Our rack servers carry up to twelve NVDIMM-N memory modules, which must copy their contents to flash when the mains fail. We need a rechargeable backup battery module to power them while they do it; operations will fit one to every server.

1. Supply 12 V within 5%, 100 W for 60 s. Two such saves in succession without recharging.
2. Recharge from the server's 12 V rail, drawing 5 W at most.
3. Fit a bay 140 mm long, 85 mm wide and 40 mm high, mated plugs and cables not counted.
4. Weigh 300 g at most.
5. Use the existing chassis fixings. At one end of the bay is a fixed edge with its underside 7 mm above the floor and free space behind it. On the bay's centre line, 120 mm from that edge, stands a round post of 6 mm, its top 6.5 mm above the floor, tapped M3 x 0.5, 5 mm deep, tightened to 0.4 to 0.6 N m.
6. Accept the existing cables, which arrive level from the post's end: power 2 x 2 at 4.2 mm pitch, latched; signals 2 x 8 at 2.0 mm pitch, keyed.
7. Be exchanged by one person with one cross-head screwdriver. Nothing may drop into the server.
8. Show its state by a lamp visible from above.
9. Stay seated through a 20 g shock.
10. Work in air of up to 35 °C that crosses the bay at about 1.5 m/s, with no fan of its own. Heat, and gas from a failed cell, must get out.
11. Keep live metal out of a fingertip's reach, plugs in or out. Any plastic in case walls and connectors to be UL 94 V-0.
12. Cost 45 US dollars or less ex works, at 50,000 a year.

We build and test electronics and battery packs and run a moulding shop. Regional suppliers offer sheet metal, die castings, machining, cold forming, springs, stamping, die cutting, labels, cables and cells.

The designer's answer:

**Current before energy**

One save is 100 W for 60 s, or 1.7 Wh. That is little energy but a lot of current. I design for 120 W and 75 s, to leave room for hungrier memory. With a converter of 96% and a pack run down to 10 V, the cells give 120 / 0.96 / 10 = 12.5 A. The strips that join the cells are sized for that.

The pack sits fully charged for years in warm air beside the memory. Three cobalt-type lithium cells would give about the right voltage with one cell fewer, but they age faster when held full and fail more violently. I take four lithium iron phosphate cells in series: 4 x 3.2 = 12.8 V.

The size follows from the two saves. At the brief's load they take 100 / 0.96 / 10 = 10.4 A for 120 s, or 0.35 Ah. A 14500 cell of about 0.6 Ah would spend 58% of its capacity when new, with little left for ageing and cold. An 18650 power cell of 1.1 Ah, rated 30 A, has the reserve. It is also a stock size, which the price needs; a custom flat cell would not be.

The cells run from above 12 V to below it, so the converter must step both up and down. Full cells stand at about 13.8 V, so charging needs a small boost stage. About 0.24 A at 14.6 V puts 3.5 W into the cells. With the 1 W of heat I reckon on while charging, the rail gives 4.5 W of the 5 W allowed.

**Four cells in a 40 mm bay**

Two layers of cells are 36.8 mm high. That leaves 3.2 mm for floor, roof, padding and air, and no room for a board underneath. So the cells lie in one row, across the bay, at 20.6 mm pitch with 2.2 mm of air between them. The case is 72 mm wide, which leaves 13 mm of the bay beside it: too narrow for the electronics.

The board could sit wholly at the connector end, but the cell taps would then need wires. I run it under the cells instead, so that each welded strip drops straight into a slot in the board. Low parts go under the cells, where there is 2.6 mm of height. Tall parts and both headers go under a deck that runs 32 mm beyond the cell body.

A carrier holds everything: a tub with saddles for the cells, a floor that parts them from the board, and the deck. A cover closes the top and a shallow base the bottom. A sheet-steel case is the alternative. The cell body alone has about 23,700 mm² of surface; in 0.8 mm steel that is 149 g, and with 160 g of cells it breaks the 300 g limit before there is a board. It would also put bare metal next to live strips. All three shells are PC-ABS V0, and 50,000 a year pays for moulds.

**Strips at the cell ends**

The strips are copper, 12 x 0.3 mm, nickel plated. The section is 3.6 mm², so they carry 12.5 / 3.6 = 3.5 A/mm². With no cooling at all, copper warms by about 4.5 °C in 75 s. Solid nickel would warm by about 16 °C, at the very ends of cells that are heating up themselves. Three links join the cells, and each has a narrow tail for measuring voltage. Two end tabs keep their full width down to the board. All are flat and blanked in one stroke, which serves the price. Fish paper covers them behind the side vents.

**Closing a case with no spare width**

I keep the side walls close to the cells, to save mass and plastic. Between the paper and the carrier's side wall there is 1.45 mm. A screw boss of 4.8 mm does not fit, and a snap hook 1 mm thick would have 0.45 mm to bend in. So the cover has six rigid lugs. It is set down, then slid 2.5 mm toward the deck, and the lugs pass under fixed catches in the carrier. Two screws from below lock it. Foam strips under the roof, squeezed from 2 to 1.3 mm, press the cells into their saddles.

Air enters and leaves by triangular vents in both sides. Twenty square vents in the roof stand over the gaps between the cells, and eight more are in the rounded end.

**Holding the pack down**

The chassis offers an edge and a post, so two toes go under the edge and the deck swings down on to the post. A funnel in the base, 10.6 mm at its mouth, leads the post in from 2.3 mm off centre. A finger tab on the deck serves for lowering and lifting.

The toes reach 3.6 mm under the edge. A reach of 0.9 mm would swing in and out easily, but with tips rounded to 0.8 mm it would leave 0.1 mm at full height, less than the post's 0.25 mm of clearance. A charged pack that jumps the edge can be crushed or shorted against the server's boards. The longer toes still swing: a tilt of 4° lifts the deck clear of the post, and they would touch the floor only at 33°.

An M3 screw at 0.6 N m pulls with about 0.6 / (0.2 x 0.003) = 1,000 N. Under a 6.5 mm head with a 3.4 mm hole, plain plastic would carry 41 MPa and creep until the screw was loose. I set a steel ferrule in the deck. Its foot stands on the post and the screw's head lands on its flange, so the clamp is steel on steel.

The screw must not drop out. A lip swaged inside the ferrule closes round the screw's neck, behind the thread. A spring lifts the screw 4.5 mm, until its tip is 0.3 mm clear of the post. A blue cap marks it as the one thing to undo.

**Making it**

Carrier and cover need moulds with side slides, for vents and catches. The base is shaped for a plain open-and-shut mould, which saves slides where none are needed. Walls are 1.5 mm, with about 1 degree of draft on the end faces. The light pipe is moulded in clear PC. Paper and foam are cut on steel-rule dies. Screw and ferrule are cold headed; at this volume, turning them whole would waste steel and time. Cells, headers, tape, thermistor and the 2.2 x 9.5 tapping screws are bought. The bought power header has two plus pins at 5 A each, against a rating of 9 A.

**Order of assembly**

Screw, spring and ferrule are joined first and set in the deck, and the light pipe snaps in. The cells get insulating rings, strips, paper and tape as one group, which is bedded in silicone in the saddles. The cover goes on and its two screws are driven from below; the board would hide them later. With the pack on its back, two pins lead the board over the five tails, which funnels in the floor hold in line. The board is screwed down and only then are the tails soldered. After the electrical test the base goes on with four screws. Silicone, put in by needle through a roof vent, bonds the thermistor to the two middle cells.

**Check against the brief**

- Output: 100 W for 60 s is met on paper, with a design load of 120 W for 75 s. Two saves use 0.35 of 1.1 Ah. The 5% voltage band, and aged or cold cells, are to be tested.
- Recharge: about 4.5 W, losses included, against 5 W, to be tested.
- Size: met. It is 130 mm over toes and deck, 73.2 mm over the base's lips, and 35 mm to the top of the finger tab.
- Mass: met by estimate, 270 g; to be weighed.
- Chassis fixings: met at nominal sizes. The screw engages 4.2 mm of thread, and the post has 0.25 mm of clearance all round in the base. The toes have only 0.16 mm to spare under the edge, so the first mouldings are to be measured there.
- Cables: met, with matching headers at the deck's end.
- Exchange: met. There is one screw and it stays in the pack.
- Lamp: to be tested. The light pipe's dome stands on the deck, in view from above; the lamp under it, like the board's other electronics, is not drawn.
- Shock: to be tested. At 20 g the pack pulls with 0.27 x 9.81 x 20 = 53 N. If the tips of the two toes took it all, 3.8 mm from roots with a section modulus of 6 mm³, they would bend at 53 / 2 x 3.8 / 6 = 17 MPa; PC-ABS yields at about 50. With the post's clearance used up, 2.5 mm of each toe is still under the edge at full height. Before release a pack must stay seated at 20 g on test.
- Heat and gas: the vents are there; the flow is to be tested. If the cells lose 33 W in a save, 2,475 J goes into 160 g of cells, about 14 °C. The brief's two saves, at 10.4 A, would take cells from 35 to about 51 °C. Two at the design load would reach 63 °C, and such cells are commonly limited to 60 °C; the supplier's limit and the measured loss must settle that before release.
- Fingertip: met at the vents and the power header, open at the signal header. The largest vents are triangles 9 mm wide and 6.4 mm high, and the power contacts sit in wells of 3.7 mm. The signal pins stand only 1.5 mm behind a mouth of 16.5 x 4.7 mm; the board must keep them dead while the plug is out, or the header must set them deeper.
- V-0: met by the grades chosen for shells and connectors, but not yet by the light pipe, which fills a hole in the deck. It is specified in plain PC and must change to a clear V-0 grade.
- Price: not costed; that must be done, against the 45 US dollars, before moulds are ordered. Stock cells, flat strips and the simple base mould serve it.

One more trade-off is mine. The cells are bonded in, so a tired pack is replaced whole.

design.py (build123d, millimetres) builds the pieces and their assembly, and ends with product, the parts list, where each made piece names the folder of its shop programs. Its other words: bodies: what moves as one, the first standing still; joins: how the copies of a body hold; joints: a tree, each at 0 in the pose drawn; after: joints that move first; flexible: thin and springy; stops: copies that meet at the end of a range; followers: pushed along until they touch; springs: their two ends; cables: drawn only; order: each copy with the way it comes from, and how far; show: about six seconds of the product at work; set: formed after fitting; comes_out: pulls right out; flexes: a piece that bends as the hinge; part_of: the larger machine; in_place: wound, tied or threaded where it sits; yearly: how many are made in a year; spec: the ratings, loads, sizes and flows of such a product; turn: leaves its place by turning; tools: tool points with their payload. Part 1 of 2:

FILE: design.py
"""Backup battery for NVDIMM-N server memory: four iron-phosphate 18650 cells in series and a converter, 12 V, 120 W for 75 s."""
from math import radians, sqrt, tan

from build123d import *


VOLTS, LEAST_VOLTS, RAIL_VOLTS, WATTS, EFFICIENCY, SAVE_SECONDS = 12.8, 10, 12, 120, 0.96, 75
AMPS = WATTS / EFFICIENCY / LEAST_VOLTS

# Case: y = 0 is the body's wall at the deck, z = 0 the underside
WIDTH, WALL, FLOOR, EDGE_R = 72, 1.5, 1.2, 0.4
CORNER_R = WALL / 2  # inside corners
DRAFT, RIB_DRAFT, SHUT_DRAFT = 1, 0.6, 3
SIDE = WIDTH / 2
INNER = SIDE - WALL
BOARD_Z, BOARD_T = 3, 1.6
BOARD_TOP = BOARD_Z + BOARD_T
SEAM_Z, TOP_Z, END_Y, NOSE_R = 18.5, 30.5, -94, 10.5
STRIP_Z, SLOPE_Y = 28.5, (-11, -16.5)

# Cells, numbered from the deck
CELL_D, CELL_L, BUTTON_D, BUTTON_H = 18.4, 65, 8, 0.4
CELL_PITCH, FIRST_CELL_Y = 20.6, -20.2
CELL_Y = [FIRST_CELL_Y - i * CELL_PITCH for i in range(4)]
GAP_Y = [y - CELL_PITCH / 2 for y in CELL_Y[:-1]]

# Vents and marks
VENT, VENT_PITCH, VENT_ROWS = 4.2, 8.4, (6, 8, 6)
END_VENTS, END_VENT_Z = 8, 25.4
SIDE_VENT_W, HALF_VENT_Y, HALF_VENT_H = 9, FIRST_CELL_Y + CELL_PITCH / 2, 4.8
UPPER_VENT_Z, LOWER_VENT_Z, CATCH_W = (28.4, 22), (8.4, 13), 2.6
REBATE, LEDGE_Y = (0.6, 1.2), (-14, -86)  # the board's edges lie open along the sides, under a rebate of the wall
MARK_D, MARK_DEPTH, MARK_X, MARK_Y = 3.2, 0.4, 32, (-4, -83.5)

# Deck, with the finger tab and the lamp
DECK_X, DECK_L, STEP_X = (-20, 34), 32, 2
LOW_Z, HIGH_Z = 16, 24
PROUD, PROUD_Y, PROUD_CHAMFER = 1, 20.5, 0.8  # the wall stands out round the catch slot
POCKET_Y, POCKET_Z, POCKET_DEPTH = (3.5, 12), 13.5, 2.6
POCKET_X = DECK_X[0] + POCKET_DEPTH
SLOT_Y, SLOT_Z = (23.7, 29.7), (7.2, 9.8)
TAB_X, TAB_Y, TAB_T, TAB_R, RIM_R, HOOD_R = 21.5, 25.7, 4.4, (12, 11), 1, (10, 6.5)
PIPE_AT, DOME_D, DOME_H = (-12.5, 4.7), 4, 1.2
PIPE_D, PIPE_NECK_D, PIPE_END_Z, COLLET_Z, COLLET_T, COLLET_SLIT = 3, 2.2, 6.4, 7.5, 0.9, 1.4
DECK_MARK_AT = (-6.8, 5.4)

# The carrier's end wall falls back between two legs, whose toes hook under the chassis; the left one mirrors the right
CHIN_Z, LEG_W, TOE_W, TOE_L, TOE_T, TOE_SLOPE, TOE_R = 15, 8.5, 7.5, 4, 2, 3.8, 0.8

# Base
BOARD_PLAY, BASE_END_Y = 0.3, -91
RIM_Z = BOARD_TOP - BOARD_PLAY
BASE_LIP, BASE_LIP_Y, BASE_LIP_Z = 0.6, 0.8, 2.4  # a lip stands out along each side, and past the corner by the deck
SKIRT_Z, CORNER_GAP = 3.6, 4.5  # there the carrier's wall comes down to a gap over the lip
POST_D, POST_PLAY, FUNNEL_D, POST_ROOM = 6, 0.5, 10.6, 10  # a funnel leads the chassis post through base and board
KEY_W = 10

# Cell seats, screw bosses, board posts and the ferrule's seat
TUB_Z, SADDLE_X, SADDLE_T, SADDLE_Z, SADDLE_GAP, SEAT_D = LOWER_VENT_Z[0], 2 * VENT_PITCH, 1.3, 12.6, 5, 18.6
CASE_SCREWS = [(s * x, y) for x, y in ((29, -6), (SADDLE_X, GAP_Y[-1])) for s in (-1, 1)]
COVER_SCREWS = [(s * SADDLE_X, -5.3) for s in (-1, 1)]
BOARD_SCREWS = [(-1.8, 17.6), (10, GAP_Y[-1])]
BOSS_D, BOSS_Z, PILOT_D, PILOT_Z = 4.8, 13.2, 1.8, 12.2
CLEAR_D, COUNTERBORE_D, HEAD_Z, COVER_HEAD_Z = 2.5, 4.7, 2.1, 16.5
BOARD_POSTS = [(-5.5, 14), (13, 17), (30.3, 17), (0, -40)]
PINS, PIN_D, PIN_END_Z, PIN_HOLE, PIN_SLOT = [(-25, -11), (-25, -68)], 2, 1.5, 2.2, 3
SEAT_L, PRESS = 4, 0.02  # the ferrule's knurl stands 0.1 higher, melts its own grooves under an ultrasonic horn and is drawn plain

# Lugs of the cover, snap hook of the base
LUG_W, LUG_FOOT, COVER_SLIDE, STOP_W, BACKING_Z = 4, 2.4, 2.5, 1.6, 21
HOOK_T, HOOK_PLAY, HOOK_LEAD, BARB, CATCH_PLAY = 1, 0.15, 2, 0.9, 0.2
HOOK_X, HOOK_Z = DECK_X[0] - PROUD + WALL + HOOK_PLAY, SLOT_Z[0] + BOARD_PLAY

# Cell group
STRIP_T, STRIP_W, TAIL_W, TAIL_Z = 0.3, 12, 3, 2.2
BOARD_SLOT_W, SLOT_PLAY, SLOT_LEAD = 0.7, 0.8, 0.7
LINK_X = CELL_L / 2
LINKS = [(side, y) for side, y in zip((1, -1, 1), CELL_Y[1:])]  # side, and the y of the tail, which lies behind plain wall
END_TABS = [(-1, CELL_Y[0]), (-1, CELL_Y[-1])]
RING_D, PAPER_T = (18, 10), 0.25
PAPER_FOOT, PAPER_WAIST, PAPER_NOTCH = SEAM_Z - TUB_Z - 0.2, 7.1, 5.6
STOP_X = LINK_X + STRIP_T + PAPER_T + 0.1  # takes cells of 65.2
FOAM = (4, 67, 2)  # squeezed to 1.3 between cover and cells
TAPE_X, TAPE_W, TAPE_T = (-27, 0, 27), 10, 0.06
BEAD_D, BEAD_AT, BEAD_LEADS, BEAD_HOLE, BEAD_WAY_D, BEAD_GLUE = 3, (10, GAP_Y[1]), 2.5, 0.9, 8, (9, 5.4, 5)
BEAD_Z = SEAM_Z - sqrt(((CELL_D + BEAD_D) / 2) ** 2 - (CELL_PITCH / 2) ** 2)

# Captive screw, M3 x 0.5 into the chassis post
SCREW_AT, SCREW_ROOM_R, STROKE = (STEP_X, 25.6), 5.5, 4.5
FERRULE_D, FERRULE_BORE, FERRULE_Z, FLANGE = 6.5, 4.9, 6.5, (7.3, 1.2)
GUIDE_D, LIP_D, LIP_T, SWAGE_D = 3.15, 2.5, 1, 6.2
HEAD_D, HEAD_H, CAP_D, CROSS = 6.5, 3.4, 8.7, (3.6, 1, 1.8)
THREAD_D, THREAD_PITCH, THREAD_L, NECK_D, TIP_CLEAR = 3, 0.5, 4.5, 2.3, 0.3
SHANK_D, NECK_L = THREAD_D - 0.65 * THREAD_PITCH, STROKE + LIP_T + 0.3
SPRING_D, SPRING_WIRE, SPRING_FREE, SPRING_Z = 4.6, 0.4, 10.5, 13
SCREW_Z = LOW_Z + FLANGE[1] + STROKE
SPRING_L = SCREW_Z - SPRING_Z
SCREW_L = SCREW_Z - FERRULE_Z - TIP_CLEAR
LIP_Z = FERRULE_Z + TIP_CLEAR + THREAD_L
ENGAGED = STROKE - TIP_CLEAR  # the ferrule's end stands on the post
TIGHTEN = round(360 * ENGAGED / THREAD_PITCH)

# Power header and plug: 2 x 2 at 4.2 pitch, latched, 9 A a pin; the pins of both headers are clipped 0.8 under the board
POWER_X, POWER_FACE_Y, POWER_PITCH, POWER_BODY = -10.7, 30.9, 4.2, (9.6, 12.8, 10)
POWER_ROWS, POWER_PIN, POWER_HOLE, PEG_Y, PEG_D, PEG_L = (-13.9, -19.4), 1.1, 1.8, -6.6, 3, 4.4
POWER_DEPTH, POWER_PLUG_L, SILO, RAMP = 9.6, 12.8, 3.6, (3.8, 1.4)
LATCH_W, LATCH_ROOT_Y, LATCH_LIFT, PLUG_PLAY = 3.4, 5, 10, 0.1
POWER_Z, PEG_AT = BOARD_TOP + POWER_BODY[2] / 2, (POWER_X, POWER_FACE_Y + PEG_Y)

# Signal header and plug: 2 x 8 at 2.0 pitch, shrouded and keyed, with a friction latch under the deck
SIGNAL_X, SIGNAL_FACE_Y, SIGNAL_PITCH, SIGNAL_WAYS, SIGNAL_BODY = 21.5, 31, 2, 8, (18, 9.6, 6)
SIGNAL_ROWS, SIGNAL_PIN, SIGNAL_HOLE = (-9.05, -7.05), 0.5, 0.75
SIGNAL_DEPTH, SIGNAL_PLUG_L, SIGNAL_NOSE, SIGNAL_GRIP = 5, 7.3, (16.4, 4.6), (18.6, 6, 8.2)
SIGNAL_KEY, SIGNAL_KEYS_APART, SIGNAL_RAMP, SIGNAL_LIFT, LATCH_ROOM_Z = 1, 12, (4, 1), 6, 13.5
LEAF_W, LEAF_T, DETENT = 8, 0.6, 0.5
SIGNAL_Z, SIGNAL_ROOT_Y, LEAF_Z = BOARD_TOP + SIGNAL_BODY[2] / 2, SIGNAL_PLUG_L - SIGNAL_GRIP[1], SIGNAL_BODY[2] / 2 + SIGNAL_RAMP[1] + PLUG_PLAY

# Cables: places and directions along each braided sleeve
SLEEVE_D = 6
POWER_ROUTE = [[[-16, 61, 10], [-0.4, 1, 0.1]], [[-24, 79, 13], [-0.4, 1, 0.1]], [[-28, 100, 12], [1, 0.6, -0.5]],
               [[-3, 94, 4], [1, -0.25, 0]], [[26, 87, 4], [1, -0.3, 0]], [[59, 65, 4], [1, -0.9, 0]]]
SIGNAL_ROUTE = [[[26, 55, 10], [0, 1, 0.3]], [[21, 73, 18], [-0.2, 1, 0.3]], [[24, 89, 19], [1, 0.4, -0.3]],
                [[40, 81, 11], [1, -0.9, -0.1]], [[57, 67, 10], [1, -0.8, 0]]]

ON_Z = (Align.CENTER, Align.CENTER, Align.MIN)


def lean(height, angle=DRAFT):
    return height * tan(radians(angle))


def rect(xs, ys):
    """A rectangle between two x and two y."""
    return Face(Wire.make_polygon([(x(xs), y(ys)) for x, y in ((min, min), (max, min), (max, max), (min, max))]))


def prism(outline, start, end, draft=0):
    """An outline carried from one height to another, narrowing by its draft."""
    with BuildPart(mode=Mode.PRIVATE) as part:
        with BuildSketch(Plane.XY.offset(start)):
            add(outline)
        extrude(amount=end - start, taper=draft)
    return part.part


def rounded(hollow, mouth):
    """A hollow that is open at the height of its mouth, with its other corners rounded."""
    return hollow.fillet(CORNER_R, [edge for edge in hollow.edges() if abs(edge.center().Z - mouth) > 0.01])


def room(xs, ys, top):
    """A hollow of the carrier that is open toward the board."""
    return rounded(prism(rect(xs, ys), BOARD_TOP, top, DRAFT), BOARD_TOP)


def slide_pins(outline, start, side):
    """Windows of a side wall, from x = start outward."""
    with BuildPart() as pins:
        with BuildSketch(Plane.YZ.offset(side * start)):
            add(outline)
        extrude(amount=side * (SIDE + 2 - start))
    return pins.part


def side_vents(base, tip, tip_w, half_base, half_tip):
    with BuildSketch() as vents:
        with Locations([(y, 0) for y in GAP_Y]):
            corners = [(-SIDE_VENT_W / 2, base), (SIDE_VENT_W / 2, base), (tip_w / 2, tip), (-tip_w / 2, tip)]
            Polygon(*(corners if tip > base else corners[::-1]), align=None)
        corners = [(HALF_VENT_Y - SIDE_VENT_W / 2, half_base), (HALF_VENT_Y, half_base), (HALF_VENT_Y, half_tip)]
        Polygon(*(corners if tip > base else corners[::-1]), align=None)
    return vents.sketch


def cover_form(inset):
    """The cover's outside, or with an inset its hollow."""
    knee = inset * (TOP_Z - STRIP_Z) / (SLOPE_Y[0] - SLOPE_Y[1]) / 2
    with BuildPart() as form:
        with BuildSketch(Plane.YZ) as section:
            Polygon((END_Y + inset, SEAM_Z), (-inset, SEAM_Z), (-inset - lean(STRIP_Z - SEAM_Z), STRIP_Z - inset), (SLOPE_Y[0] - knee, STRIP_Z - inset),
                    (SLOPE_Y[1] - knee, TOP_Z - inset), (END_Y + inset + lean(TOP_Z - SEAM_Z), TOP_Z - inset), align=None)
            fillet(section.vertices().group_by(Axis.Y)[-1].sort_by(Axis.X)[0], NOSE_R - inset)
        extrude(amount=SIDE - inset, both=True)
        if inset:
            add(prism(rect((-INNER, INNER), (END_Y, 0)), SEAM_Z, TOP_Z, DRAFT), mode=Mode.INTERSECT)
        sides = [edge for edge in form.edges() if abs(edge.center().X) > 1 and edge.center().Z > SEAM_Z + 0.1]
        back = form.edges().filter_by(Axis.X).filter_by_position(Axis.Z, SEAM_Z + 1, TOP_Z).sort_by(Axis.Y)[-1]
        fillet([*sides, back] if inset else sides, CORNER_R if inset else EDGE_R)
    return form.part


def cover_side_vents(side):
    base, tip = UPPER_VENT_Z
    return slide_pins(side_vents(base, tip, 0.6, tip + HALF_VENT_H, tip), INNER - HOOK_T - 0.5, side)


def cover_end_vents():
    with BuildPart() as pins:
        with BuildSketch(Plane.XZ.offset(-END_Y + 1)):
            with Locations((0, END_VENT_Z)), GridLocations(VENT_PITCH, 0, END_VENTS, 1):
                Rectangle(VENT + 0.1, VENT + 0.1)
        extrude(amount=-NOSE_R * 0.8, taper=DRAFT)
    return pins.part


def cover_lug(side):
    """An L on the side wall at y = 0, whose foot slides under the carrier's catch"""
    face, catch = INNER - HOOK_PLAY, LOWER_VENT_Z[1] - HOOK_PLAY
    heel, toe_end = -CATCH_W / 2 - CATCH_PLAY, COVER_SLIDE - CATCH_W / 2 - CATCH_PLAY
    ys = (heel - LUG_W, toe_end)
    with BuildPart() as lug:
        add(prism(rect((side * (face - HOOK_T), side * face), ys), SEAM_Z, catch - LUG_FOOT, RIB_DRAFT))
        with BuildSketch(Plane.YZ):
            Polygon((heel, catch), (toe_end - 0.8, catch), (toe_end + 0.2, catch - 0.6), (toe_end + 0.2, SEAM_Z), (heel, SEAM_Z), align=None)
        extrude(amount=side * SIDE, mode=Mode.SUBTRACT)
        add(prism(rect((side * (face - HOOK_T), side * (INNER + 0.5)), ys), SEAM_Z, TOP_Z - FLOOR, -RIB_DRAFT))
    return lug.part


def pilot(place, start, end):
    return Pos(*place, start) * Cone(PILOT_D / 2 + 0.04, PILOT_D / 2 - 0.04, end - start, align=ON_Z, mode=Mode.PRIVATE)


def make_cover():
    """Upper shell: it slides toward the deck until six lugs catch, and two screws lock it. Its foam pads press the cells into their saddles."""
    with BuildPart() as cover:
        add(cover_form(0))
        add(cover_form(WALL), mode=Mode.SUBTRACT)
        for side in (-1, 1):
            add([Pos(0, y) * cover_lug(side) for y in GAP_Y])
            add(cover_side_vents(side), mode=Mode.SUBTRACT)
        # screw bosses, ribbed to the end wall
        roof = STRIP_Z - WALL
        for x, y in COVER_SCREWS:
            with Locations((x, y, SEAM_Z)):
                Cone(BOSS_D / 2, BOSS_D / 2 + lean(roof - SEAM_Z, RIB_DRAFT), roof - SEAM_Z, align=ON_Z)
            add(prism(rect((x - 0.55, x + 0.55), (y, -1)), roof, SEAM_Z + 1, RIB_DRAFT))
            add(pilot((x, y), SEAM_Z, roof), mode=Mode.SUBTRACT)
        add(cover_end_vents(), mode=Mode.SUBTRACT)
        with BuildSketch(Plane.XY.offset(TOP_Z)):
            for y, count in zip(GAP_Y, VENT_ROWS):
                with Locations((0, y)), GridLocations(VENT_PITCH, 0, count, 1):
                    Rectangle(VENT, VENT)
        extrude(amount=-WALL, taper=DRAFT, mode=Mode.SUBTRACT)
        # ring-shaped marks in the four corners
        with Locations([(s * MARK_X, y, z - MARK_DEPTH) for y, z in zip(MARK_Y, (STRIP_Z, TOP_Z)) for s in (-1, 1)]):
            Cone(MARK_D / 2 - 0.1, MARK_D / 2, MARK_DEPTH, align=ON_Z, mode=Mode.SUBTRACT)
            Cone(MARK_D / 4, MARK_D / 5, MARK_DEPTH / 2, align=ON_Z)
    return cover.part


def deck_outline():
    left, right = DECK_X
    return Face(Wire.make_polygon([(left, -WALL), (right, -WALL), (right, DECK_L), (left - PROUD, DECK_L), (left - PROUD, PROUD_Y), (left, PROUD_Y)]))


def high_deck(inset):
    """The raised half of the deck, stepped back round the captive screw; with an inset its hollow."""
    foot = inset - lean(SEAM_Z - BOARD_TOP)
    with BuildSketch() as plan:
        add(rect((STEP_X + foot, DECK_X[1] - inset), (foot, DECK_L - inset)))
        with Locations(Location((SCREW_AT[0], SCREW_AT[1] + DECK_L / 2), 90)):
            SlotCenterToCenter(DECK_L, 2 * (SCREW_ROOM_R + foot), mode=Mode.SUBTRACT)
    deck = prism(plan.sketch, BOARD_TOP, HIGH_Z - inset, DRAFT)
    corners = [edge for edge in deck.edges() if edge.center().Z > BOARD_TOP + 0.01 and abs(edge.center().Y - SCREW_AT[1]) > 0.01]
    return deck.fillet(CORNER_R, corners) if inset else deck


def hood(inset):
    """The rounded back of the finger tab, or with an inset its hollow."""
    with BuildPart() as dome:
        with BuildSketch(Plane.XY.offset(HIGH_Z)):
            with Locations((TAB_X, TAB_Y)):
                Ellipse(HOOD_R[0] - inset, HOOD_R[1] - inset)
            add(rect(DECK_X, (0, TAB_Y)), mode=Mode.INTERSECT)
        revolve(axis=Axis((0, TAB_Y, HIGH_Z), (-1, 0, 0)), revolution_arc=90)
        extrude(dome.faces().filter_by(Plane.XZ)[0], amount=WALL + 0.5, dir=(0, 1, 0))
    return dome.part


def finger_tab():
    plan = rect((TAB_X - TAB_R[0] - 1, TAB_X + TAB_R[0] + 1), (TAB_Y, TAB_Y + TAB_T))
    with BuildPart() as tab:
        with BuildSketch(Plane.XZ.offset(-TAB_Y)), Locations((TAB_X, HIGH_Z)):
            Ellipse(*TAB_R)
        extrude(amount=-TAB_T)
        add(prism(plan, HIGH_Z, HIGH_Z + TAB_R[1] + 1, SHUT_DRAFT), mode=Mode.INTERSECT)
        fillet(tab.edges().sort_by(SortBy.LENGTH)[-2:], RIM_R)
        add(hood(0))
    return tab.part


def finger_pocket():
    """A fingertip enters it from the plugs' side; the deck is its floor"""
    mouth = TAB_Y + TAB_T
    with BuildPart() as pocket:
        for y, inset in ((TAB_Y + WALL + 0.3, WALL + 0.1), (mouth, WALL)):
            with BuildSketch(Plane.XZ.offset(-y)), Locations((TAB_X, HIGH_Z)):
                Ellipse(TAB_R[0] - inset, TAB_R[1] - inset)
        loft()
        add(hood(WALL))
        split(bisect_by=Plane((0, mouth, HIGH_Z), z_dir=(0, lean(1), 1)))
    return pocket.part


def chin():
    """The room under the end wall, where it falls back between the legs to meet the base's rim."""
    with BuildPart() as cut:
        with BuildSketch(Plane.YZ):
            Polygon((END_Y - 3, BOARD_TOP), (BASE_END_Y, BOARD_TOP), (END_Y - lean(SEAM_Z - CHIN_Z), CHIN_Z), (END_Y - 2, CHIN_Z), align=None)
        extrude(amount=SIDE, both=True)
        add(prism(rect((LEG_W - SIDE, SIDE - LEG_W), (END_Y - 4, 0)), BOARD_TOP, SEAM_Z, SHUT_DRAFT), mode=Mode.INTERSECT)
    return cut.part


def tub():
    """The room for the cells: it follows the end wall's slope, and runs on into the legs"""
    back = (END_Y + WALL, -WALL)
    slope = Plane((0, END_Y + WALL, CHIN_Z), z_dir=(0, CHIN_Z - BOARD_TOP, BASE_END_Y - END_Y))
    with BuildPart() as hollow:
        add(prism(rect((-INNER, INNER), back), SEAM_Z, TUB_Z, RIB_DRAFT))
        split(bisect_by=slope)
        fillet([edge for edge in hollow.edges() if edge.center().Z < SEAM_Z - 0.01 and abs(edge.center().Z - CHIN_Z) > 0.5], CORNER_R)
        for s in (-1, 1):
            add(rounded(prism(rect((s * (SIDE - LEG_W + WALL), s * INNER), (back[0], CELL_Y[-1])), SEAM_Z, TUB_Z, RIB_DRAFT), SEAM_Z))
    return hollow.part

def carrier_hollow():
    """All that is open from below: the room over the board, the legs' cores, the deck's inside and the plugs' mouths."""
    power_w, signal_w, latch_w = POWER_BODY[0] / 2 + 1, SIGNAL_BODY[0] / 2 + 0.8, LEAF_W / 2 + 1
    left, right, front, ceiling = DECK_X[0] + WALL, DECK_X[1] - WALL, DECK_L - WALL, TUB_Z - FLOOR
    with BuildPart() as hollow:
        add(room((-INNER, INNER), (BASE_END_Y + WALL, -WALL), ceiling))
        add([prism(rect((s * (SIDE - LEG_W + WALL), s * INNER), (END_Y + WALL, BASE_END_Y)), BOARD_TOP, ceiling, DRAFT) for s in (-1, 1)])
        add(prism(rect((POCKET_X + FLOOR, right), (-2 * WALL, 2 * WALL)), BOARD_TOP, ceiling, DRAFT))
        # the deck's wall runs round the pocket and steps out at the catch slot
        for xs, ys in (((POCKET_X + FLOOR, right), (0, front)), ((left, 0), (0, POCKET_Y[0] - FLOOR)),
                       ((left, 0), (POCKET_Y[1] + FLOOR, front)), ((left - PROUD, 0), (PROUD_Y + WALL, front))):
            add(room(xs, ys, LOW_Z - WALL))
        add(high_deck(WALL))
        add(prism(rect((POWER_X - power_w, POWER_X + power_w), (POWER_FACE_Y - POWER_BODY[1] - 1.2, DECK_L + 2)), BOARD_TOP, LOW_Z, SHUT_DRAFT))
        for half, top in ((signal_w, BOARD_TOP + SIGNAL_BODY[2] + 0.5), (latch_w, LATCH_ROOM_Z)):
            add(prism(rect((SIGNAL_X - half, SIGNAL_X + half), (TAB_Y, DECK_L + 2)), BOARD_TOP, top, SHUT_DRAFT))
        # the way for the thermistor, which stands on the board
        with Locations((*BEAD_AT, ceiling)):
            Cone(BEAD_WAY_D / 2, BEAD_WAY_D / 2 - 0.1, FLOOR, align=ON_Z)
    return hollow.part

def carrier_side_cuts(side):
    """The lower vents, whose tops run on under the cover's catches, and the rebate. The wall behind the rebate shields the cells' solder joints"""
    base, tip = LOWER_VENT_Z
    return [slide_pins(side_vents(base, tip, CATCH_W, base, base + HALF_VENT_H), STOP_X + 0.1, side),
            slide_pins(rect(LEDGE_Y, (BOARD_TOP, BOARD_TOP + REBATE[1])), SIDE - REBATE[0], side)]


def end_stop(side):
    """Bears on the cell group's end at y = 0, and rises past the seam to back the cover's wall"""
    back = INNER - HOOK_PLAY
    with BuildPart() as stop:
        with BuildSketch(Plane.XZ):
            corners = [(STOP_X, TUB_Z), (SIDE - 1, TUB_Z), (SIDE - 1, SEAM_Z), (back, SEAM_Z), (back - 0.05, BACKING_Z),
                       (STOP_X + lean(BACKING_Z - TUB_Z, RIB_DRAFT), BACKING_Z)]
            Polygon(*[(side * x, z) for x, z in corners[::side]], align=None)
        extrude(amount=STOP_W, both=True)
        add(prism(rect((-SIDE, SIDE), (-STOP_W / 2, STOP_W / 2)), TUB_Z, BACKING_Z, RIB_DRAFT), mode=Mode.INTERSECT)
    return stop.part


def tail_guide(side, y, width):
    """A funnel in the floor that lines a tail up with its slot in the board"""
    inner = LINK_X + (STRIP_T - BOARD_SLOT_W) / 2
    with BuildPart() as guide:
        for z, lead in ((TUB_Z - FLOOR, 0), (TUB_Z - SLOT_LEAD, 0), (TUB_Z, SLOT_LEAD)):
            half, outer = (width + SLOT_PLAY) / 2 + lead, STOP_X if lead else inner + BOARD_SLOT_W
            with BuildSketch(Plane.XY.offset(z)):
                add(rect((side * (inner - lead), side * outer), (y - half, y + half)))
        loft(ruled=True)
    return guide.part


def carrier_screw_holes():
    """Pilot holes for the screws of base and board, and wells for those of the cover"""
    with BuildPart() as holes:
        add([pilot(place, BOARD_TOP, PILOT_Z) for place in CASE_SCREWS])
        add([pilot(place, BOARD_TOP, end) for place, end in zip(BOARD_SCREWS, (LOW_Z - FLOOR, BOSS_Z))])
        depth = COVER_HEAD_Z - TUB_Z + FLOOR
        with Locations([(x, y, TUB_Z - FLOOR) for x, y in COVER_SCREWS]):
            Cone(COUNTERBORE_D / 2 + lean(depth), COUNTERBORE_D / 2, depth, align=ON_Z)
            Cylinder(CLEAR_D / 2, SEAM_Z - TUB_Z + FLOOR, align=ON_Z)
    return holes.part


def deck_side_cuts():
    """The catch slot and the deep pocket in the deck's outer wall; the base's rim forms a step at the pocket's foot."""
    with BuildPart() as cuts:
        with BuildSketch(Plane.YZ.offset(HOOK_X + 0.1)):
            add(rect(SLOT_Y, SLOT_Z))
        with BuildSketch(Plane.YZ.offset(POCKET_X)):
            add(rect(POCKET_Y, (BOARD_TOP, POCKET_Z)))
        extrude(amount=-2 * POCKET_DEPTH)
    return cuts.part


def toe(side):
    """A low, rounded nib at the foot of a leg; its sloping top draws it down under the chassis edge."""
    tip, root, top = END_Y - TOE_L, END_Y + 1, BOARD_TOP + TOE_T
    with BuildPart() as foot:
        add(Pos(side * (SIDE - LEG_W / 2)) * prism(rect((-TOE_W / 2, TOE_W / 2), (tip, root)), BOARD_TOP, top + TOE_T, DRAFT))
        split(bisect_by=Plane((0, tip, top), z_dir=(0, lean(1, TOE_SLOPE), -1)))
        fillet([edge for edge in foot.edges() if edge.center().Z > BOARD_TOP + 0.1 and edge.center().Y < END_Y], TOE_R)
    return foot.part


def collet_bore():
    """Eight-sided, so that its pin shuts flat on the blades that form the slits."""
    with BuildPart() as bore:
        for z, radius in ((COLLET_Z, PIPE_NECK_D / 2 + 0.05), (LOW_Z, PIPE_D / 2 + HOOK_PLAY)):
            with BuildSketch(Location((*PIPE_AT, z))):
                RegularPolygon(radius, 8, major_radius=False, rotation=22.5)
        loft()
    return bore.part


def collet():
    """Four fingers under the deck that snap over the light pipe's ring"""
    length = LOW_Z - WALL - COLLET_Z
    with BuildPart() as fingers:
        with Locations((*PIPE_AT, COLLET_Z)):
            Cone(PIPE_NECK_D / 2 + 0.05 + COLLET_T, PIPE_D / 2 + 0.05 + COLLET_T, length, align=ON_Z)
        for turn in (0, 90):
            add(prism(Location(PIPE_AT, turn) * rect((-DOME_D, DOME_D), (-COLLET_SLIT / 2, COLLET_SLIT / 2)), COLLET_Z, LOW_Z - WALL, RIB_DRAFT), mode=Mode.SUBTRACT)
    return fingers.part


def make_carrier():
    """Tub for the cells, whose floor parts them from the board, and the deck over the headers."""
    with BuildPart() as carrier:
        with BuildSketch(Plane.YZ):
            flare = lean(SEAM_Z - BOARD_TOP)
            Polygon((END_Y - flare, BOARD_TOP), (flare, BOARD_TOP), (0, SEAM_Z), (END_Y, SEAM_Z), align=None)
        extrude(amount=SIDE, both=True)
        add(prism(deck_outline(), BOARD_TOP, LOW_Z, DRAFT))
        chamfer(carrier.edges().filter_by(Axis.Y).filter_by_position(Axis.Z, LOW_Z - 0.1, LOW_Z + 0.1)
                .filter_by_position(Axis.Y, PROUD_Y, DECK_L).sort_by(Axis.X)[0], PROUD_CHAMFER)
        add([high_deck(0), finger_tab()])
        add([tub(), carrier_hollow(), finger_pocket()], mode=Mode.SUBTRACT)
        add([tail_guide(*tail) for tail in tails()], mode=Mode.SUBTRACT)
        # saddles for the cells, with gaps for the air
        with BuildSketch(Plane.XY.offset(TUB_Z)):
            for s in (-1, 1):
                add(rect((s * SADDLE_X - SADDLE_T / 2, s * SADDLE_X + SADDLE_T / 2), (END_Y + 1, COVER_SCREWS[0][1])))
            with Locations([(0, y) for y in GAP_Y[:-1]]):
                Rectangle(WIDTH, SADDLE_GAP, mode=Mode.SUBTRACT)
        extrude(amount=SADDLE_Z - TUB_Z, taper=RIB_DRAFT)
        with BuildSketch(Plane.YZ):
            with Locations([(y, SEAM_Z + (SEAT_D - CELL_D) / 2) for y in CELL_Y]):
                Circle(SEAT_D / 2)
        extrude(amount=SADDLE_X + SADDLE_T, both=True, mode=Mode.SUBTRACT)
        # end stops, and catches for the cover's lugs
        for s in (-1, 1):
            add([Pos(0, y) * end_stop(s) for y in CELL_Y])
            catch = rect((s * (INNER - HOOK_PLAY - HOOK_T), s * (SIDE - 1)), (-CATCH_W / 2, CATCH_W / 2))
            add([prism(Pos(0, y) * catch, LOWER_VENT_Z[1], SEAM_Z - 1, RIB_DRAFT) for y in GAP_Y])
        # screw bosses
        with Locations([(x, y, BOARD_TOP) for x, y in CASE_SCREWS + BOARD_SCREWS[1:]]):
            with Locations((0, 0, TUB_Z - BOARD_TOP)):
                Cone(BOSS_D / 2, BOSS_D / 2 - lean(BOSS_Z - TUB_Z), BOSS_Z - TUB_Z, align=ON_Z)
            Cone(BOSS_D / 2, BOSS_D / 2 + 0.05, TUB_Z - FLOOR - BOARD_TOP, align=ON_Z)
        with Locations((*BOARD_SCREWS[0], BOARD_TOP)):
            Cone(BOSS_D / 2 - 0.15, BOSS_D / 2, LOW_Z - WALL - BOARD_TOP, align=ON_Z)
        for x, y in COVER_SCREWS:
            with Locations((x, y, TUB_Z)):
                Cone(COUNTERBORE_D / 2 + FLOOR + lean(SEAM_Z - TUB_Z), COUNTERBORE_D / 2 + FLOOR, SEAM_Z - TUB_Z, align=ON_Z)
            add(prism(rect((x - 2, x + 2), (y, -1)), TUB_Z, SEAM_Z, DRAFT))
        add(carrier_screw_holes(), mode=Mode.SUBTRACT)
        # pins that locate the board before the tails meet it, and a rib that holds it down by the signal header
        for place in PINS:
            add(Pos(place) * turned([(0, PIN_END_Z), (PIN_D / 4, PIN_END_Z), (PIN_D / 2 - 0.04, PIN_END_Z + 1), (PIN_D / 2 + 0.04, TUB_Z - FLOOR), (0, TUB_Z - FLOOR)]))
        x, y = BOARD_POSTS[2]
        add(prism(rect((x - 1, DECK_X[1] - 1), (y - STOP_W / 2, y + STOP_W / 2)), HIGH_Z - WALL, BOARD_TOP, RIB_DRAFT))
        # the ferrule's seat, ribbed to the end wall
        add(prism(rect((SCREW_AT[0] - 2.5, SCREW_AT[0] + 2.5), (SCREW_AT[1], DECK_L - 1)), LOW_Z - WALL, LOW_Z - SEAT_L, DRAFT))
        with Locations((*SCREW_AT, LOW_Z - SEAT_L)):
            bore = (FERRULE_D - PRESS) / 2
            Cone(bore + WALL - 0.05, bore + WALL, SEAT_L - WALL, align=ON_Z)
            Cylinder(bore, SEAT_L, align=ON_Z, mode=Mode.SUBTRACT)
        skirts = [prism(rect((s * INNER, s * SIDE), (LEDGE_Y[0], flare)), BOARD_TOP, SKIRT_Z, DRAFT) for s in (-1, 1)]
        add([*skirts, toe(-1), toe(1), collet()])
        add([chin(), collet_bore()], mode=Mode.SUBTRACT)
        # key that locates the base against its hook
        key = KEY_W / 2 - 0.1
        add(prism(rect((SCREW_AT[0] - key, SCREW_AT[0] + key), (DECK_L - WALL, DECK_L)), BOARD_TOP, BOARD_Z + CATCH_PLAY, DRAFT))
        with Locations((*DECK_MARK_AT, LOW_Z - MARK_DEPTH)):
            Cone(MARK_D / 2, MARK_D / 2 + 0.1, MARK_DEPTH, align=ON_Z, mode=Mode.SUBTRACT)
            Cone(MARK_D / 4, MARK_D / 5, MARK_DEPTH / 2, align=ON_Z)
        add([*carrier_side_cuts(-1), *carrier_side_cuts(1), deck_side_cuts()], mode=Mode.SUBTRACT)
    return carrier.part


def base_outline(inset):
    side, left, right, end, front = SIDE - inset, DECK_X[0] + inset, DECK_X[1] - inset, BASE_END_Y + inset, DECK_L - inset
    step, step_y = POCKET_X - WALL + inset, POCKET_Y[1] + inset
    return Face(Wire.make_polygon([(-side, end), (side, end), (side, -inset), (right, -inset), (right, front), (left - PROUD, front), (left - PROUD, PROUD_Y + inset),
                                   (left, PROUD_Y + inset), (left, step_y), (step, step_y), (step, -inset), (-side, -inset)]))


def post_notch():
    with BuildSketch() as notch:
        with Locations(Location((SCREW_AT[0], SCREW_AT[1] + POST_ROOM / 2), 90)):
            SlotCenterToCenter(POST_ROOM, POST_ROOM)
    return notch.sketch


def base_hollow():
    """The tray's inside, and the gaps in its rim for the board's edges, at the corners by the deck, and for the carrier's key."""
    with BuildPart() as hollow:
        add(prism(base_outline(WALL), RIM_Z, FLOOR, DRAFT))
        fillet(hollow.edges().group_by(Axis.Z)[0], EDGE_R)
        add(prism(rect((-SIDE - 1, SIDE + 1), LEDGE_Y), RIM_Z, BOARD_Z, SHUT_DRAFT))
        for s in (-1, 1):
            add(prism(rect((s * (INNER - 1), s * (SIDE + 1)), (LEDGE_Y[0] - 1, 1)), RIM_Z, BASE_LIP_Z, SHUT_DRAFT))
        add(prism(rect((CORNER_GAP - SIDE, BOARD_PLAY - SIDE), (-CORNER_GAP, 1)), RIM_Z, FLOOR, SHUT_DRAFT))
        add(prism(rect((SCREW_AT[0] - KEY_W / 2, SCREW_AT[0] + KEY_W / 2), (SCREW_AT[1], DECK_L + 1)), BOARD_Z, RIM_Z, -SHUT_DRAFT))
    return hollow.part


def base_windows():
    """The funnel for the chassis post, and windows under the hook's barb, the power header's peg and the board's screws"""
    with BuildPart() as windows:
        throat = (POST_D + POST_PLAY) / 2
        add(Pos(SCREW_AT) * turned([(0, 0), (FUNNEL_D / 2, 0), (throat, BOARD_Z - 0.5), (throat, BOARD_Z), (0, BOARD_Z)]))
        add(prism(rect((DECK_X[0] - PROUD - 1, HOOK_X), SLOT_Y), HOOK_Z, 0, -SHUT_DRAFT))
        with Locations(PEG_AT):
            Cone(PEG_D / 2 + 0.8, PEG_D / 2 + 0.7, FLOOR, align=ON_Z)
        with Locations(BOARD_SCREWS):
            Cone(COUNTERBORE_D / 2 + 0.1, COUNTERBORE_D / 2, FLOOR, align=ON_Z)
    return windows.part


def base_hook():
    """Catches in the slot of the deck's outer wall."""
    foot, top = HOOK_X + lean(HOOK_Z, SHUT_DRAFT), HOOK_Z + HOOK_LEAD
    with BuildPart() as hook:
        with BuildSketch(Plane.XZ):
            Polygon((foot, 0), (foot + HOOK_T, 0), (HOOK_X + HOOK_T - 0.1, top), (HOOK_X + 0.1, top),
                    (HOOK_X - BARB, HOOK_Z + 0.4), (HOOK_X - BARB, HOOK_Z), (HOOK_X, HOOK_Z), align=None)
        extrude(amount=-DECK_L)
        add(prism(rect((-SIDE, 0), (SLOT_Y[0] + 0.3, SLOT_Y[1] - 0.3)), 0, top, DRAFT), mode=Mode.INTERSECT)
    return hook.part


def make_base():
    """Tray under the board; four screws draw base, board and carrier together."""
    with BuildPart() as base:
        add([prism(base_outline(0), BASE_LIP_Z, end, DRAFT) for end in (0, RIM_Z)])
        add([prism(rect((s * (SIDE - BASE_LIP), s * (SIDE + BASE_LIP)), (BASE_END_Y, BASE_LIP_Y)), BASE_LIP_Z, 0, DRAFT) for s in (-1, 1)])
        add(base_hollow(), mode=Mode.SUBTRACT)
        with Locations((*SCREW_AT, FLOOR)):
            Cone(FUNNEL_D / 2 + 0.5, POST_D / 2 + WALL, BOARD_Z - FLOOR, align=ON_Z)
        add(base_windows(), mode=Mode.SUBTRACT)
        add(base_hook())
        # bosses and posts under the board
        with Locations([(x, y, FLOOR) for x, y in BOARD_POSTS]):
            Cone(0.9, 0.8, BOARD_Z - FLOOR, align=ON_Z)
        with Locations(CASE_SCREWS):
            Cone(COUNTERBORE_D / 2 + 1.2, COUNTERBORE_D / 2 + 1.1, BOARD_Z, align=ON_Z)
            Cone(COUNTERBORE_D / 2 + 0.05, COUNTERBORE_D / 2, HEAD_Z, align=ON_Z, mode=Mode.SUBTRACT)
            Cylinder(CLEAR_D / 2, BOARD_Z, align=ON_Z, mode=Mode.SUBTRACT)
    return base.part


def board_outline():
    with BuildSketch() as outline:
        add(base_outline(WALL + BOARD_PLAY))
        add(rect((-SIDE, SIDE), (LEDGE_Y[0] - BOARD_PLAY, LEDGE_Y[1] + BOARD_PLAY)))
        add(post_notch(), mode=Mode.SUBTRACT)
        add(rect((-SIDE, POCKET_X + BOARD_PLAY), (0, DECK_L)), mode=Mode.SUBTRACT)
        fillet([v for v in outline.vertices() if abs(v.Y - SCREW_AT[1]) > 0.01], 0.6)
    return outline.sketch


def tails():
    """Side, y and width of each strip where it enters the board: plus, minus, then the taps."""
    return [(side, y, width) for places, width in ((END_TABS, STRIP_W), (LINKS, TAIL_W)) for side, y in places]


def strip_x(side):
    return side * (LINK_X + STRIP_T / 2)


def power_pins():
    return [(s * POWER_PITCH / 2, y) for y in POWER_ROWS for s in (1, -1)]


def signal_pins():
    return [(((SIGNAL_WAYS - 1) / 2 - i) * SIGNAL_PITCH, y) for i in range(SIGNAL_WAYS) for y in SIGNAL_ROWS]


def make_board():
    with BuildPart() as board:
        with BuildSketch():
            add(board_outline())
            for places, diameter in ((CASE_SCREWS + BOARD_SCREWS, CLEAR_D), (PINS[:1], PIN_HOLE),
                                     ([(POWER_X + x, POWER_FACE_Y + y) for x, y in power_pins()], POWER_HOLE),
                                     ([PEG_AT], PEG_D),
                                     ([(SIGNAL_X + x, SIGNAL_FACE_Y + y) for x, y in signal_pins()], SIGNAL_HOLE),
                                     ([(BEAD_AT[0] + s * BEAD_LEADS / 2, BEAD_AT[1]) for s in (-1, 1)], BEAD_HOLE)):
                with Locations(places):
                    Circle(diameter / 2, mode=Mode.SUBTRACT)
            with Locations(PINS[1]):
                SlotOverall(PIN_SLOT, PIN_HOLE, rotation=90, mode=Mode.SUBTRACT)
            for side, y, width in tails():
                with Locations((strip_x(side), y)):
                    SlotOverall(width + SLOT_PLAY, BOARD_SLOT_W, rotation=90, mode=Mode.SUBTRACT)
        extrude(amount=BOARD_T)
    return board.part


def make_cell():
    """IEC 18650, positive end toward +z."""
    with BuildPart() as cell:
        with Locations((0, 0, -CELL_L / 2)):
            Cylinder(CELL_D / 2, CELL_L - BUTTON_H, align=ON_Z)
            fillet(cell.edges().filter_by(GeomType.CIRCLE), 0.4)
            Cylinder(BUTTON_D / 2, CELL_L, align=ON_Z)
    return cell.part


def link_corners():
    half, end, tail, tip = STRIP_W / 2, CELL_PITCH + STRIP_W / 2, TAIL_W / 2, TAIL_Z - SEAM_Z
    return [(-half, half), (-half, -half), (-tail, -half), (-tail, tip), (tail, tip), (tail, -half), (end, -half), (end, half)]


def make_link():
    """Joins two cells; its tail, under one of them, carries their voltage to the board."""
    with BuildPart() as link:
        with BuildSketch() as flat:
            Polygon(*link_corners(), align=None)
            fillet(flat.vertices(), 1)
        extrude(amount=STRIP_T / 2, both=True)
    return link.part


def make_end_tab():
    with BuildPart() as tab:
        with BuildSketch() as flat:
            add(rect((-STRIP_W / 2, STRIP_W / 2), (TAIL_Z - SEAM_Z, STRIP_W / 2)))
            fillet(flat.vertices(), 1)
        extrude(amount=STRIP_T / 2, both=True)
    return tab.part


def insulator_corners():
    """(x, y, radius), from the middle of the cell row; it is notched above and below the links, where the air passes."""
    end, top, half = 1.5 * CELL_PITCH + CELL_D / 2, CELL_D / 2, PAPER_NOTCH / 2
    lower, upper = [[(i * CELL_PITCH + x, y, 0.8) for i in (-1, 0, 1) for x, y in ((-half, edge), (-half, waist), (half, waist), (half, edge))]
                    for edge, waist in ((-PAPER_FOOT, -PAPER_WAIST), (top, PAPER_WAIST))]
    return [(-end, -PAPER_FOOT, 1), *lower, (end, -PAPER_FOOT, 1), (end, top, top), *upper[::-1], (-end, top, top)]


def make_end_insulator():
    """Self-adhesive sheet over the cells' ends and the welded strips"""
    corners = insulator_corners()
    with BuildPart() as sheet:
        with BuildSketch():
            with BuildLine():
                FilletPolyline([corner[:2] for corner in corners], radius=[corner[2] for corner in corners], close=True)
            make_face()
        extrude(amount=PAPER_T / 2, both=True)
    return sheet.part


def tube(outer, inner, length):
    with BuildPart() as ring:
        with BuildSketch():
            Circle(outer / 2)
            Circle(inner / 2, mode=Mode.SUBTRACT)
        extrude(amount=length)
    return ring.part


def make_insulating_ring():
    return tube(*RING_D, PAPER_T)

def make_foam_pad():
    with BuildPart() as pad:
        with BuildSketch():
            RectangleRounded(*FOAM[:2], 0.5)
        extrude(amount=FOAM[2])
    return pad.part


def make_tape():
    with BuildPart() as tape:
        with BuildSketch(Plane.YZ):
            SlotCenterToCenter(CELL_Y[0] - CELL_Y[-1], CELL_D + 2 * TAPE_T)
            SlotCenterToCenter(CELL_Y[0] - CELL_Y[-1], CELL_D, mode=Mode.SUBTRACT)
        extrude(amount=TAPE_W / 2, both=True)
    return tape.part


def make_thermistor():
    """Stands on its leads, soldered in the board, and reaches up between the two middle cells"""
    with BuildPart() as bead:
        with BuildSketch(Plane.XZ):
            SlotOverall(BEAD_LEADS + BEAD_D, BEAD_D)
            split(bisect_by=Plane.XZ)
        revolve(axis=Axis.X)
        with GridLocations(BEAD_LEADS, 0, 2, 1):
            Cylinder(0.25, BEAD_Z - TAIL_Z, align=(Align.CENTER, Align.CENTER, Align.MAX))
    return bead.part


def make_sensor_glue():
    """Bonds the bead to both cells and keeps the air off it"""
    with BuildPart() as glue:
        with Locations((0, 0, SEAM_Z - BEAD_Z)):
            Box(*BEAD_GLUE, align=(Align.CENTER, Align.CENTER, Align.MAX))
            with GridLocations(0, CELL_PITCH, 1, 2):
                Cylinder(CELL_D / 2 + 0.02, CELL_L, rotation=(0, 90, 0), mode=Mode.SUBTRACT)
        add(make_thermistor(), mode=Mode.SUBTRACT)
    return glue.part


def make_light_pipe():
    """Along x, as it lies in its mould; the ring at its foot snaps under the collet."""
    r, neck, end, ring = PIPE_D / 2, PIPE_NECK_D / 2, PIPE_END_Z - LOW_Z, COLLET_Z - CATCH_PLAY - LOW_Z
    with BuildPart() as pipe:
        with BuildSketch(Plane.YX):
            with BuildLine():
                Polyline((0, DOME_H), (0, end), (neck - 0.1, end), (r, ring - 0.2), (r, ring), (neck, ring), (r, 0), (DOME_D / 2, 0), (DOME_D / 2, 0.4))
                TangentArc((0, DOME_H), (DOME_D / 2, 0.4), tangent=(1, 0))
            make_face()
        revolve(axis=Axis.X)
    return pipe.part

def turned(profile):
    with BuildPart() as part:
        with BuildSketch(Plane.XZ):
            Polygon(*profile, align=None)
        revolve(axis=Axis.Z)
    return part.part


def ferrule_profile():
    """(r, z) from the flange's underside, before it is swaged: a pocket for the spring over a bore that guides the thread."""
    r, bore, end, seat = FERRULE_D / 2, FERRULE_BORE / 2, FERRULE_Z - LOW_Z, SPRING_Z - LOW_Z
    return [(GUIDE_D / 2, end), (r - 0.2, end), (r, end + 0.5), (r, 0), (FLANGE[0] / 2, 0),
            (FLANGE[0] / 2, FLANGE[1]), (bore, FLANGE[1]), (bore, seat), (GUIDE_D / 2, seat)]


def make_ferrule():
    """With the screw in it, a groove is swaged round it, and a lip closes behind the thread"""
    with BuildPart() as ferrule:
        add(turned(ferrule_profile()))
        add(Pos(0, 0, LIP_Z - LOW_Z) * tube(FLANGE[0], SWAGE_D, LIP_T), mode=Mode.SUBTRACT)
        add(Pos(0, 0, LIP_Z - LOW_Z) * tube(FERRULE_BORE, LIP_D, LIP_T))
    return ferrule.part


def cross_recess():
    """A No. 1 cross recess with upright flanks"""
    a, b = CROSS[0] / 2, CROSS[1] / 2
    return [p for x, y in ((1, 0), (0, 1), (-1, 0), (0, -1)) for p in ((a * x + b * y, a * y - b * x), (a * x - b * y, a * y + b * x), (b * (x - y), b * (x + y)))]


def make_captive_screw():
    r, head, neck = THREAD_D / 2, HEAD_D / 2, THREAD_L - SCREW_L
    with BuildPart() as screw:
        add(turned([(0, -SCREW_L), (r - 0.35, -SCREW_L), (r, 0.35 - SCREW_L), (r, neck), (NECK_D / 2, neck), (NECK_D / 2, neck + NECK_L),
                    (SHANK_D / 2, neck + NECK_L), (SHANK_D / 2, -0.2), (SHANK_D / 2 + 0.2, 0), (head, 0), (head, HEAD_H - 0.2), (head - 0.2, HEAD_H), (0, HEAD_H)]))
        with BuildSketch(Plane.XY.offset(HEAD_H)):
            Polygon(*cross_recess(), align=None)
        extrude(amount=-CROSS[2], mode=Mode.SUBTRACT)
    return screw.part


def make_screw_cap():
    with BuildPart() as cap:
        with Locations((0, 0, 0.2)):
            Cone(CAP_D / 2 + lean(HEAD_H), CAP_D / 2, HEAD_H - 0.4, align=ON_Z)
        fillet(cap.edges().sort_by(Axis.Z)[-1], 0.4)
        Cylinder(HEAD_D / 2, HEAD_H, align=ON_Z, mode=Mode.SUBTRACT)
    return cap.part


def make_spring():
    return tube(SPRING_D, SPRING_D - 2 * SPRING_WIRE, SPRING_L)


def make_case_screw():
    """Pan-head tapping screw 2.2 x 9.5"""
    return turned([(0, -9.5), (0.2, -9.5), (1.1, -7.74), (1.1, 0), (2.1, 0), (2.1, 1.06), (1.4, 1.83), (0, 1.83)])


def latch_ramp(top, width, length, height):
    with BuildPart() as ramp:
        with BuildSketch(Plane.YZ):
            Polygon((-length, top), (0, top), (-length + 0.6, top + height), (-length, top + height), align=None)
        extrude(amount=width / 2, both=True)
    return ramp.part


def make_power_header():
    """Origin in the middle of the mating face."""
    w, length, h = POWER_BODY
    with BuildPart() as header:
        Box(w, length, h, align=(Align.CENTER, Align.MAX, Align.CENTER))
        with BuildSketch(Plane.XZ), GridLocations(POWER_PITCH, POWER_PITCH, 2, 2):
            Rectangle(SILO + PLUG_PLAY, SILO + PLUG_PLAY)
        extrude(amount=POWER_DEPTH + 0.2, mode=Mode.SUBTRACT)
        for (x, y), z in zip(power_pins(), (-POWER_PITCH / 2,) * 2 + (POWER_PITCH / 2,) * 2):
            with Locations((x, y, z)):
                Box(POWER_PIN, -y - 2, POWER_PIN, align=(Align.CENTER, Align.MIN, Align.CENTER))
            with Locations((x, y, TAIL_Z - POWER_Z)):
                Box(POWER_PIN, POWER_PIN, z + POWER_PIN / 2 + POWER_Z - TAIL_Z, align=ON_Z)
        with Locations((0, PEG_Y, -h / 2 - PEG_L)):
            Cylinder(PEG_D / 2 - 0.05, PEG_L, align=ON_Z)
        add(latch_ramp(h / 2, LATCH_W, *RAMP))
    return header.part


def make_power_plug():
    w = POWER_BODY[0]
    with BuildPart() as plug:
        with BuildSketch(Plane.XZ), GridLocations(POWER_PITCH, POWER_PITCH, 2, 2):
            Rectangle(SILO, SILO)
        extrude(amount=POWER_DEPTH)
        chamfer(plug.edges().group_by(Axis.Y)[0], 0.5)
        with BuildSketch(Plane.XZ), GridLocations(POWER_PITCH, POWER_PITCH, 2, 2):
            Rectangle(POWER_PIN + PLUG_PLAY, POWER_PIN + PLUG_PLAY)
        extrude(amount=POWER_DEPTH, mode=Mode.SUBTRACT)
        Box(w, POWER_PLUG_L, w, align=(Align.CENTER, Align.MIN, Align.CENTER))
        with Locations((0, POWER_PLUG_L - 0.5, 0)):
            Box(w + 1.6, 1, w)
    return plug.part


def make_plug_latch():
    """The power plug's latch: it rocks on its post, and its nose drops behind the header's ramp."""
    foot, top, root, thumb = POWER_BODY[0] / 2, POWER_BODY[2] / 2, LATCH_ROOT_Y, POWER_PLUG_L - 2
    arm, nose = top + RAMP[1] + 0.2, -RAMP[0] - 0.1
    with BuildPart() as latch:
        with BuildSketch(Plane.YZ):
            Polygon((root - 0.2, foot), (root + 0.2, foot), (root + 0.7, arm), (thumb, arm), (thumb, arm + 1.1), (nose - 2, arm + 1.1),
                    (nose - 2, arm), (nose - 0.5, top + 0.4), (nose, top + 0.4), (nose, arm), (root - 0.7, arm), align=None)
        extrude(amount=LATCH_W / 2, both=True)
    return latch.part


def signal_keys(width, height):
    """Two ribs on the plug's top, or their slots in the header: it goes in one way up only."""
    with BuildPart() as keys:
        with GridLocations(SIGNAL_KEYS_APART, 0, 2, 1), Locations((0, 0, SIGNAL_NOSE[1] / 2)):
            Box(width, 2 * SIGNAL_DEPTH, height, align=ON_Z)
    return keys.part


def make_signal_header():
    with BuildPart() as header:
        Box(*SIGNAL_BODY, align=(Align.CENTER, Align.MAX, Align.CENTER))
        with BuildSketch(Plane.XZ):
            Rectangle(SIGNAL_NOSE[0] + PLUG_PLAY, SIGNAL_NOSE[1] + PLUG_PLAY)
            with GridLocations(SIGNAL_PITCH, SIGNAL_PITCH, SIGNAL_WAYS, 2):
                Rectangle(SIGNAL_PIN, SIGNAL_PIN, mode=Mode.SUBTRACT)
        extrude(amount=SIGNAL_DEPTH, mode=Mode.SUBTRACT)
        with BuildSketch(Plane.XZ):
            Rectangle(*SIGNAL_NOSE)
        extrude(amount=1.5, mode=Mode.SUBTRACT)
        add(signal_keys(SIGNAL_KEY + 2 * PLUG_PLAY, SIGNAL_KEY), mode=Mode.SUBTRACT)
        add(latch_ramp(SIGNAL_BODY[2] / 2, LEAF_W, *SIGNAL_RAMP))
        with Locations([(x, y, TAIL_Z - SIGNAL_Z) for x, y in signal_pins()]):
            Box(SIGNAL_PIN, SIGNAL_PIN, BOARD_TOP - TAIL_Z, align=ON_Z)
    return header.part


def make_signal_plug():
    """A plain, full grip behind a keyed nose."""
    with BuildPart() as plug:
        with BuildSketch(Plane.XY.offset(-SIGNAL_BODY[2] / 2)) as plan:
            add(rect((-SIGNAL_GRIP[0] / 2, SIGNAL_GRIP[0] / 2), (SIGNAL_ROOT_Y, SIGNAL_PLUG_L)))
            fillet(plan.vertices().group_by(Axis.Y)[-1], 1.2)
        extrude(amount=SIGNAL_GRIP[2])
        fillet(plug.edges().group_by(Axis.Z)[-1].sort_by(Axis.Y)[1:], 0.8)
        with BuildSketch(Plane.XZ.offset(-SIGNAL_ROOT_Y)):
            Rectangle(*SIGNAL_NOSE)
        extrude(amount=SIGNAL_ROOT_Y + SIGNAL_DEPTH)
        chamfer(plug.edges().group_by(Axis.Y)[0], 0.5)
        with BuildSketch(Plane.XZ), GridLocations(SIGNAL_PITCH, SIGNAL_PITCH, SIGNAL_WAYS, 2):
            Rectangle(SIGNAL_PIN + PLUG_PLAY, SIGNAL_PIN + PLUG_PLAY)
        extrude(amount=SIGNAL_DEPTH, mode=Mode.SUBTRACT)
        add(Pos(0, 0.5) * signal_keys(SIGNAL_KEY, (SIGNAL_BODY[2] - SIGNAL_NOSE[1]) / 2))
    return plug.part


def make_signal_latch():
    """A leaf on the grip's face: its pip drops behind the header's ramp, and climbs it again at a firm pull"""
    flank, low = -SIGNAL_RAMP[0], LEAF_Z - PLUG_PLAY - DETENT
    with BuildPart() as leaf:
        with BuildSketch(Plane.YZ):
            Polygon((SIGNAL_ROOT_Y, LEAF_Z), (SIGNAL_ROOT_Y, LEAF_Z + LEAF_T), (flank - 2, LEAF_Z + LEAF_T), (flank - 2, LEAF_Z),
                    (flank - 1, low), (flank - 0.6, low), (flank, LEAF_Z), align=None)
        extrude(amount=LEAF_W / 2, both=True)
    return leaf.part
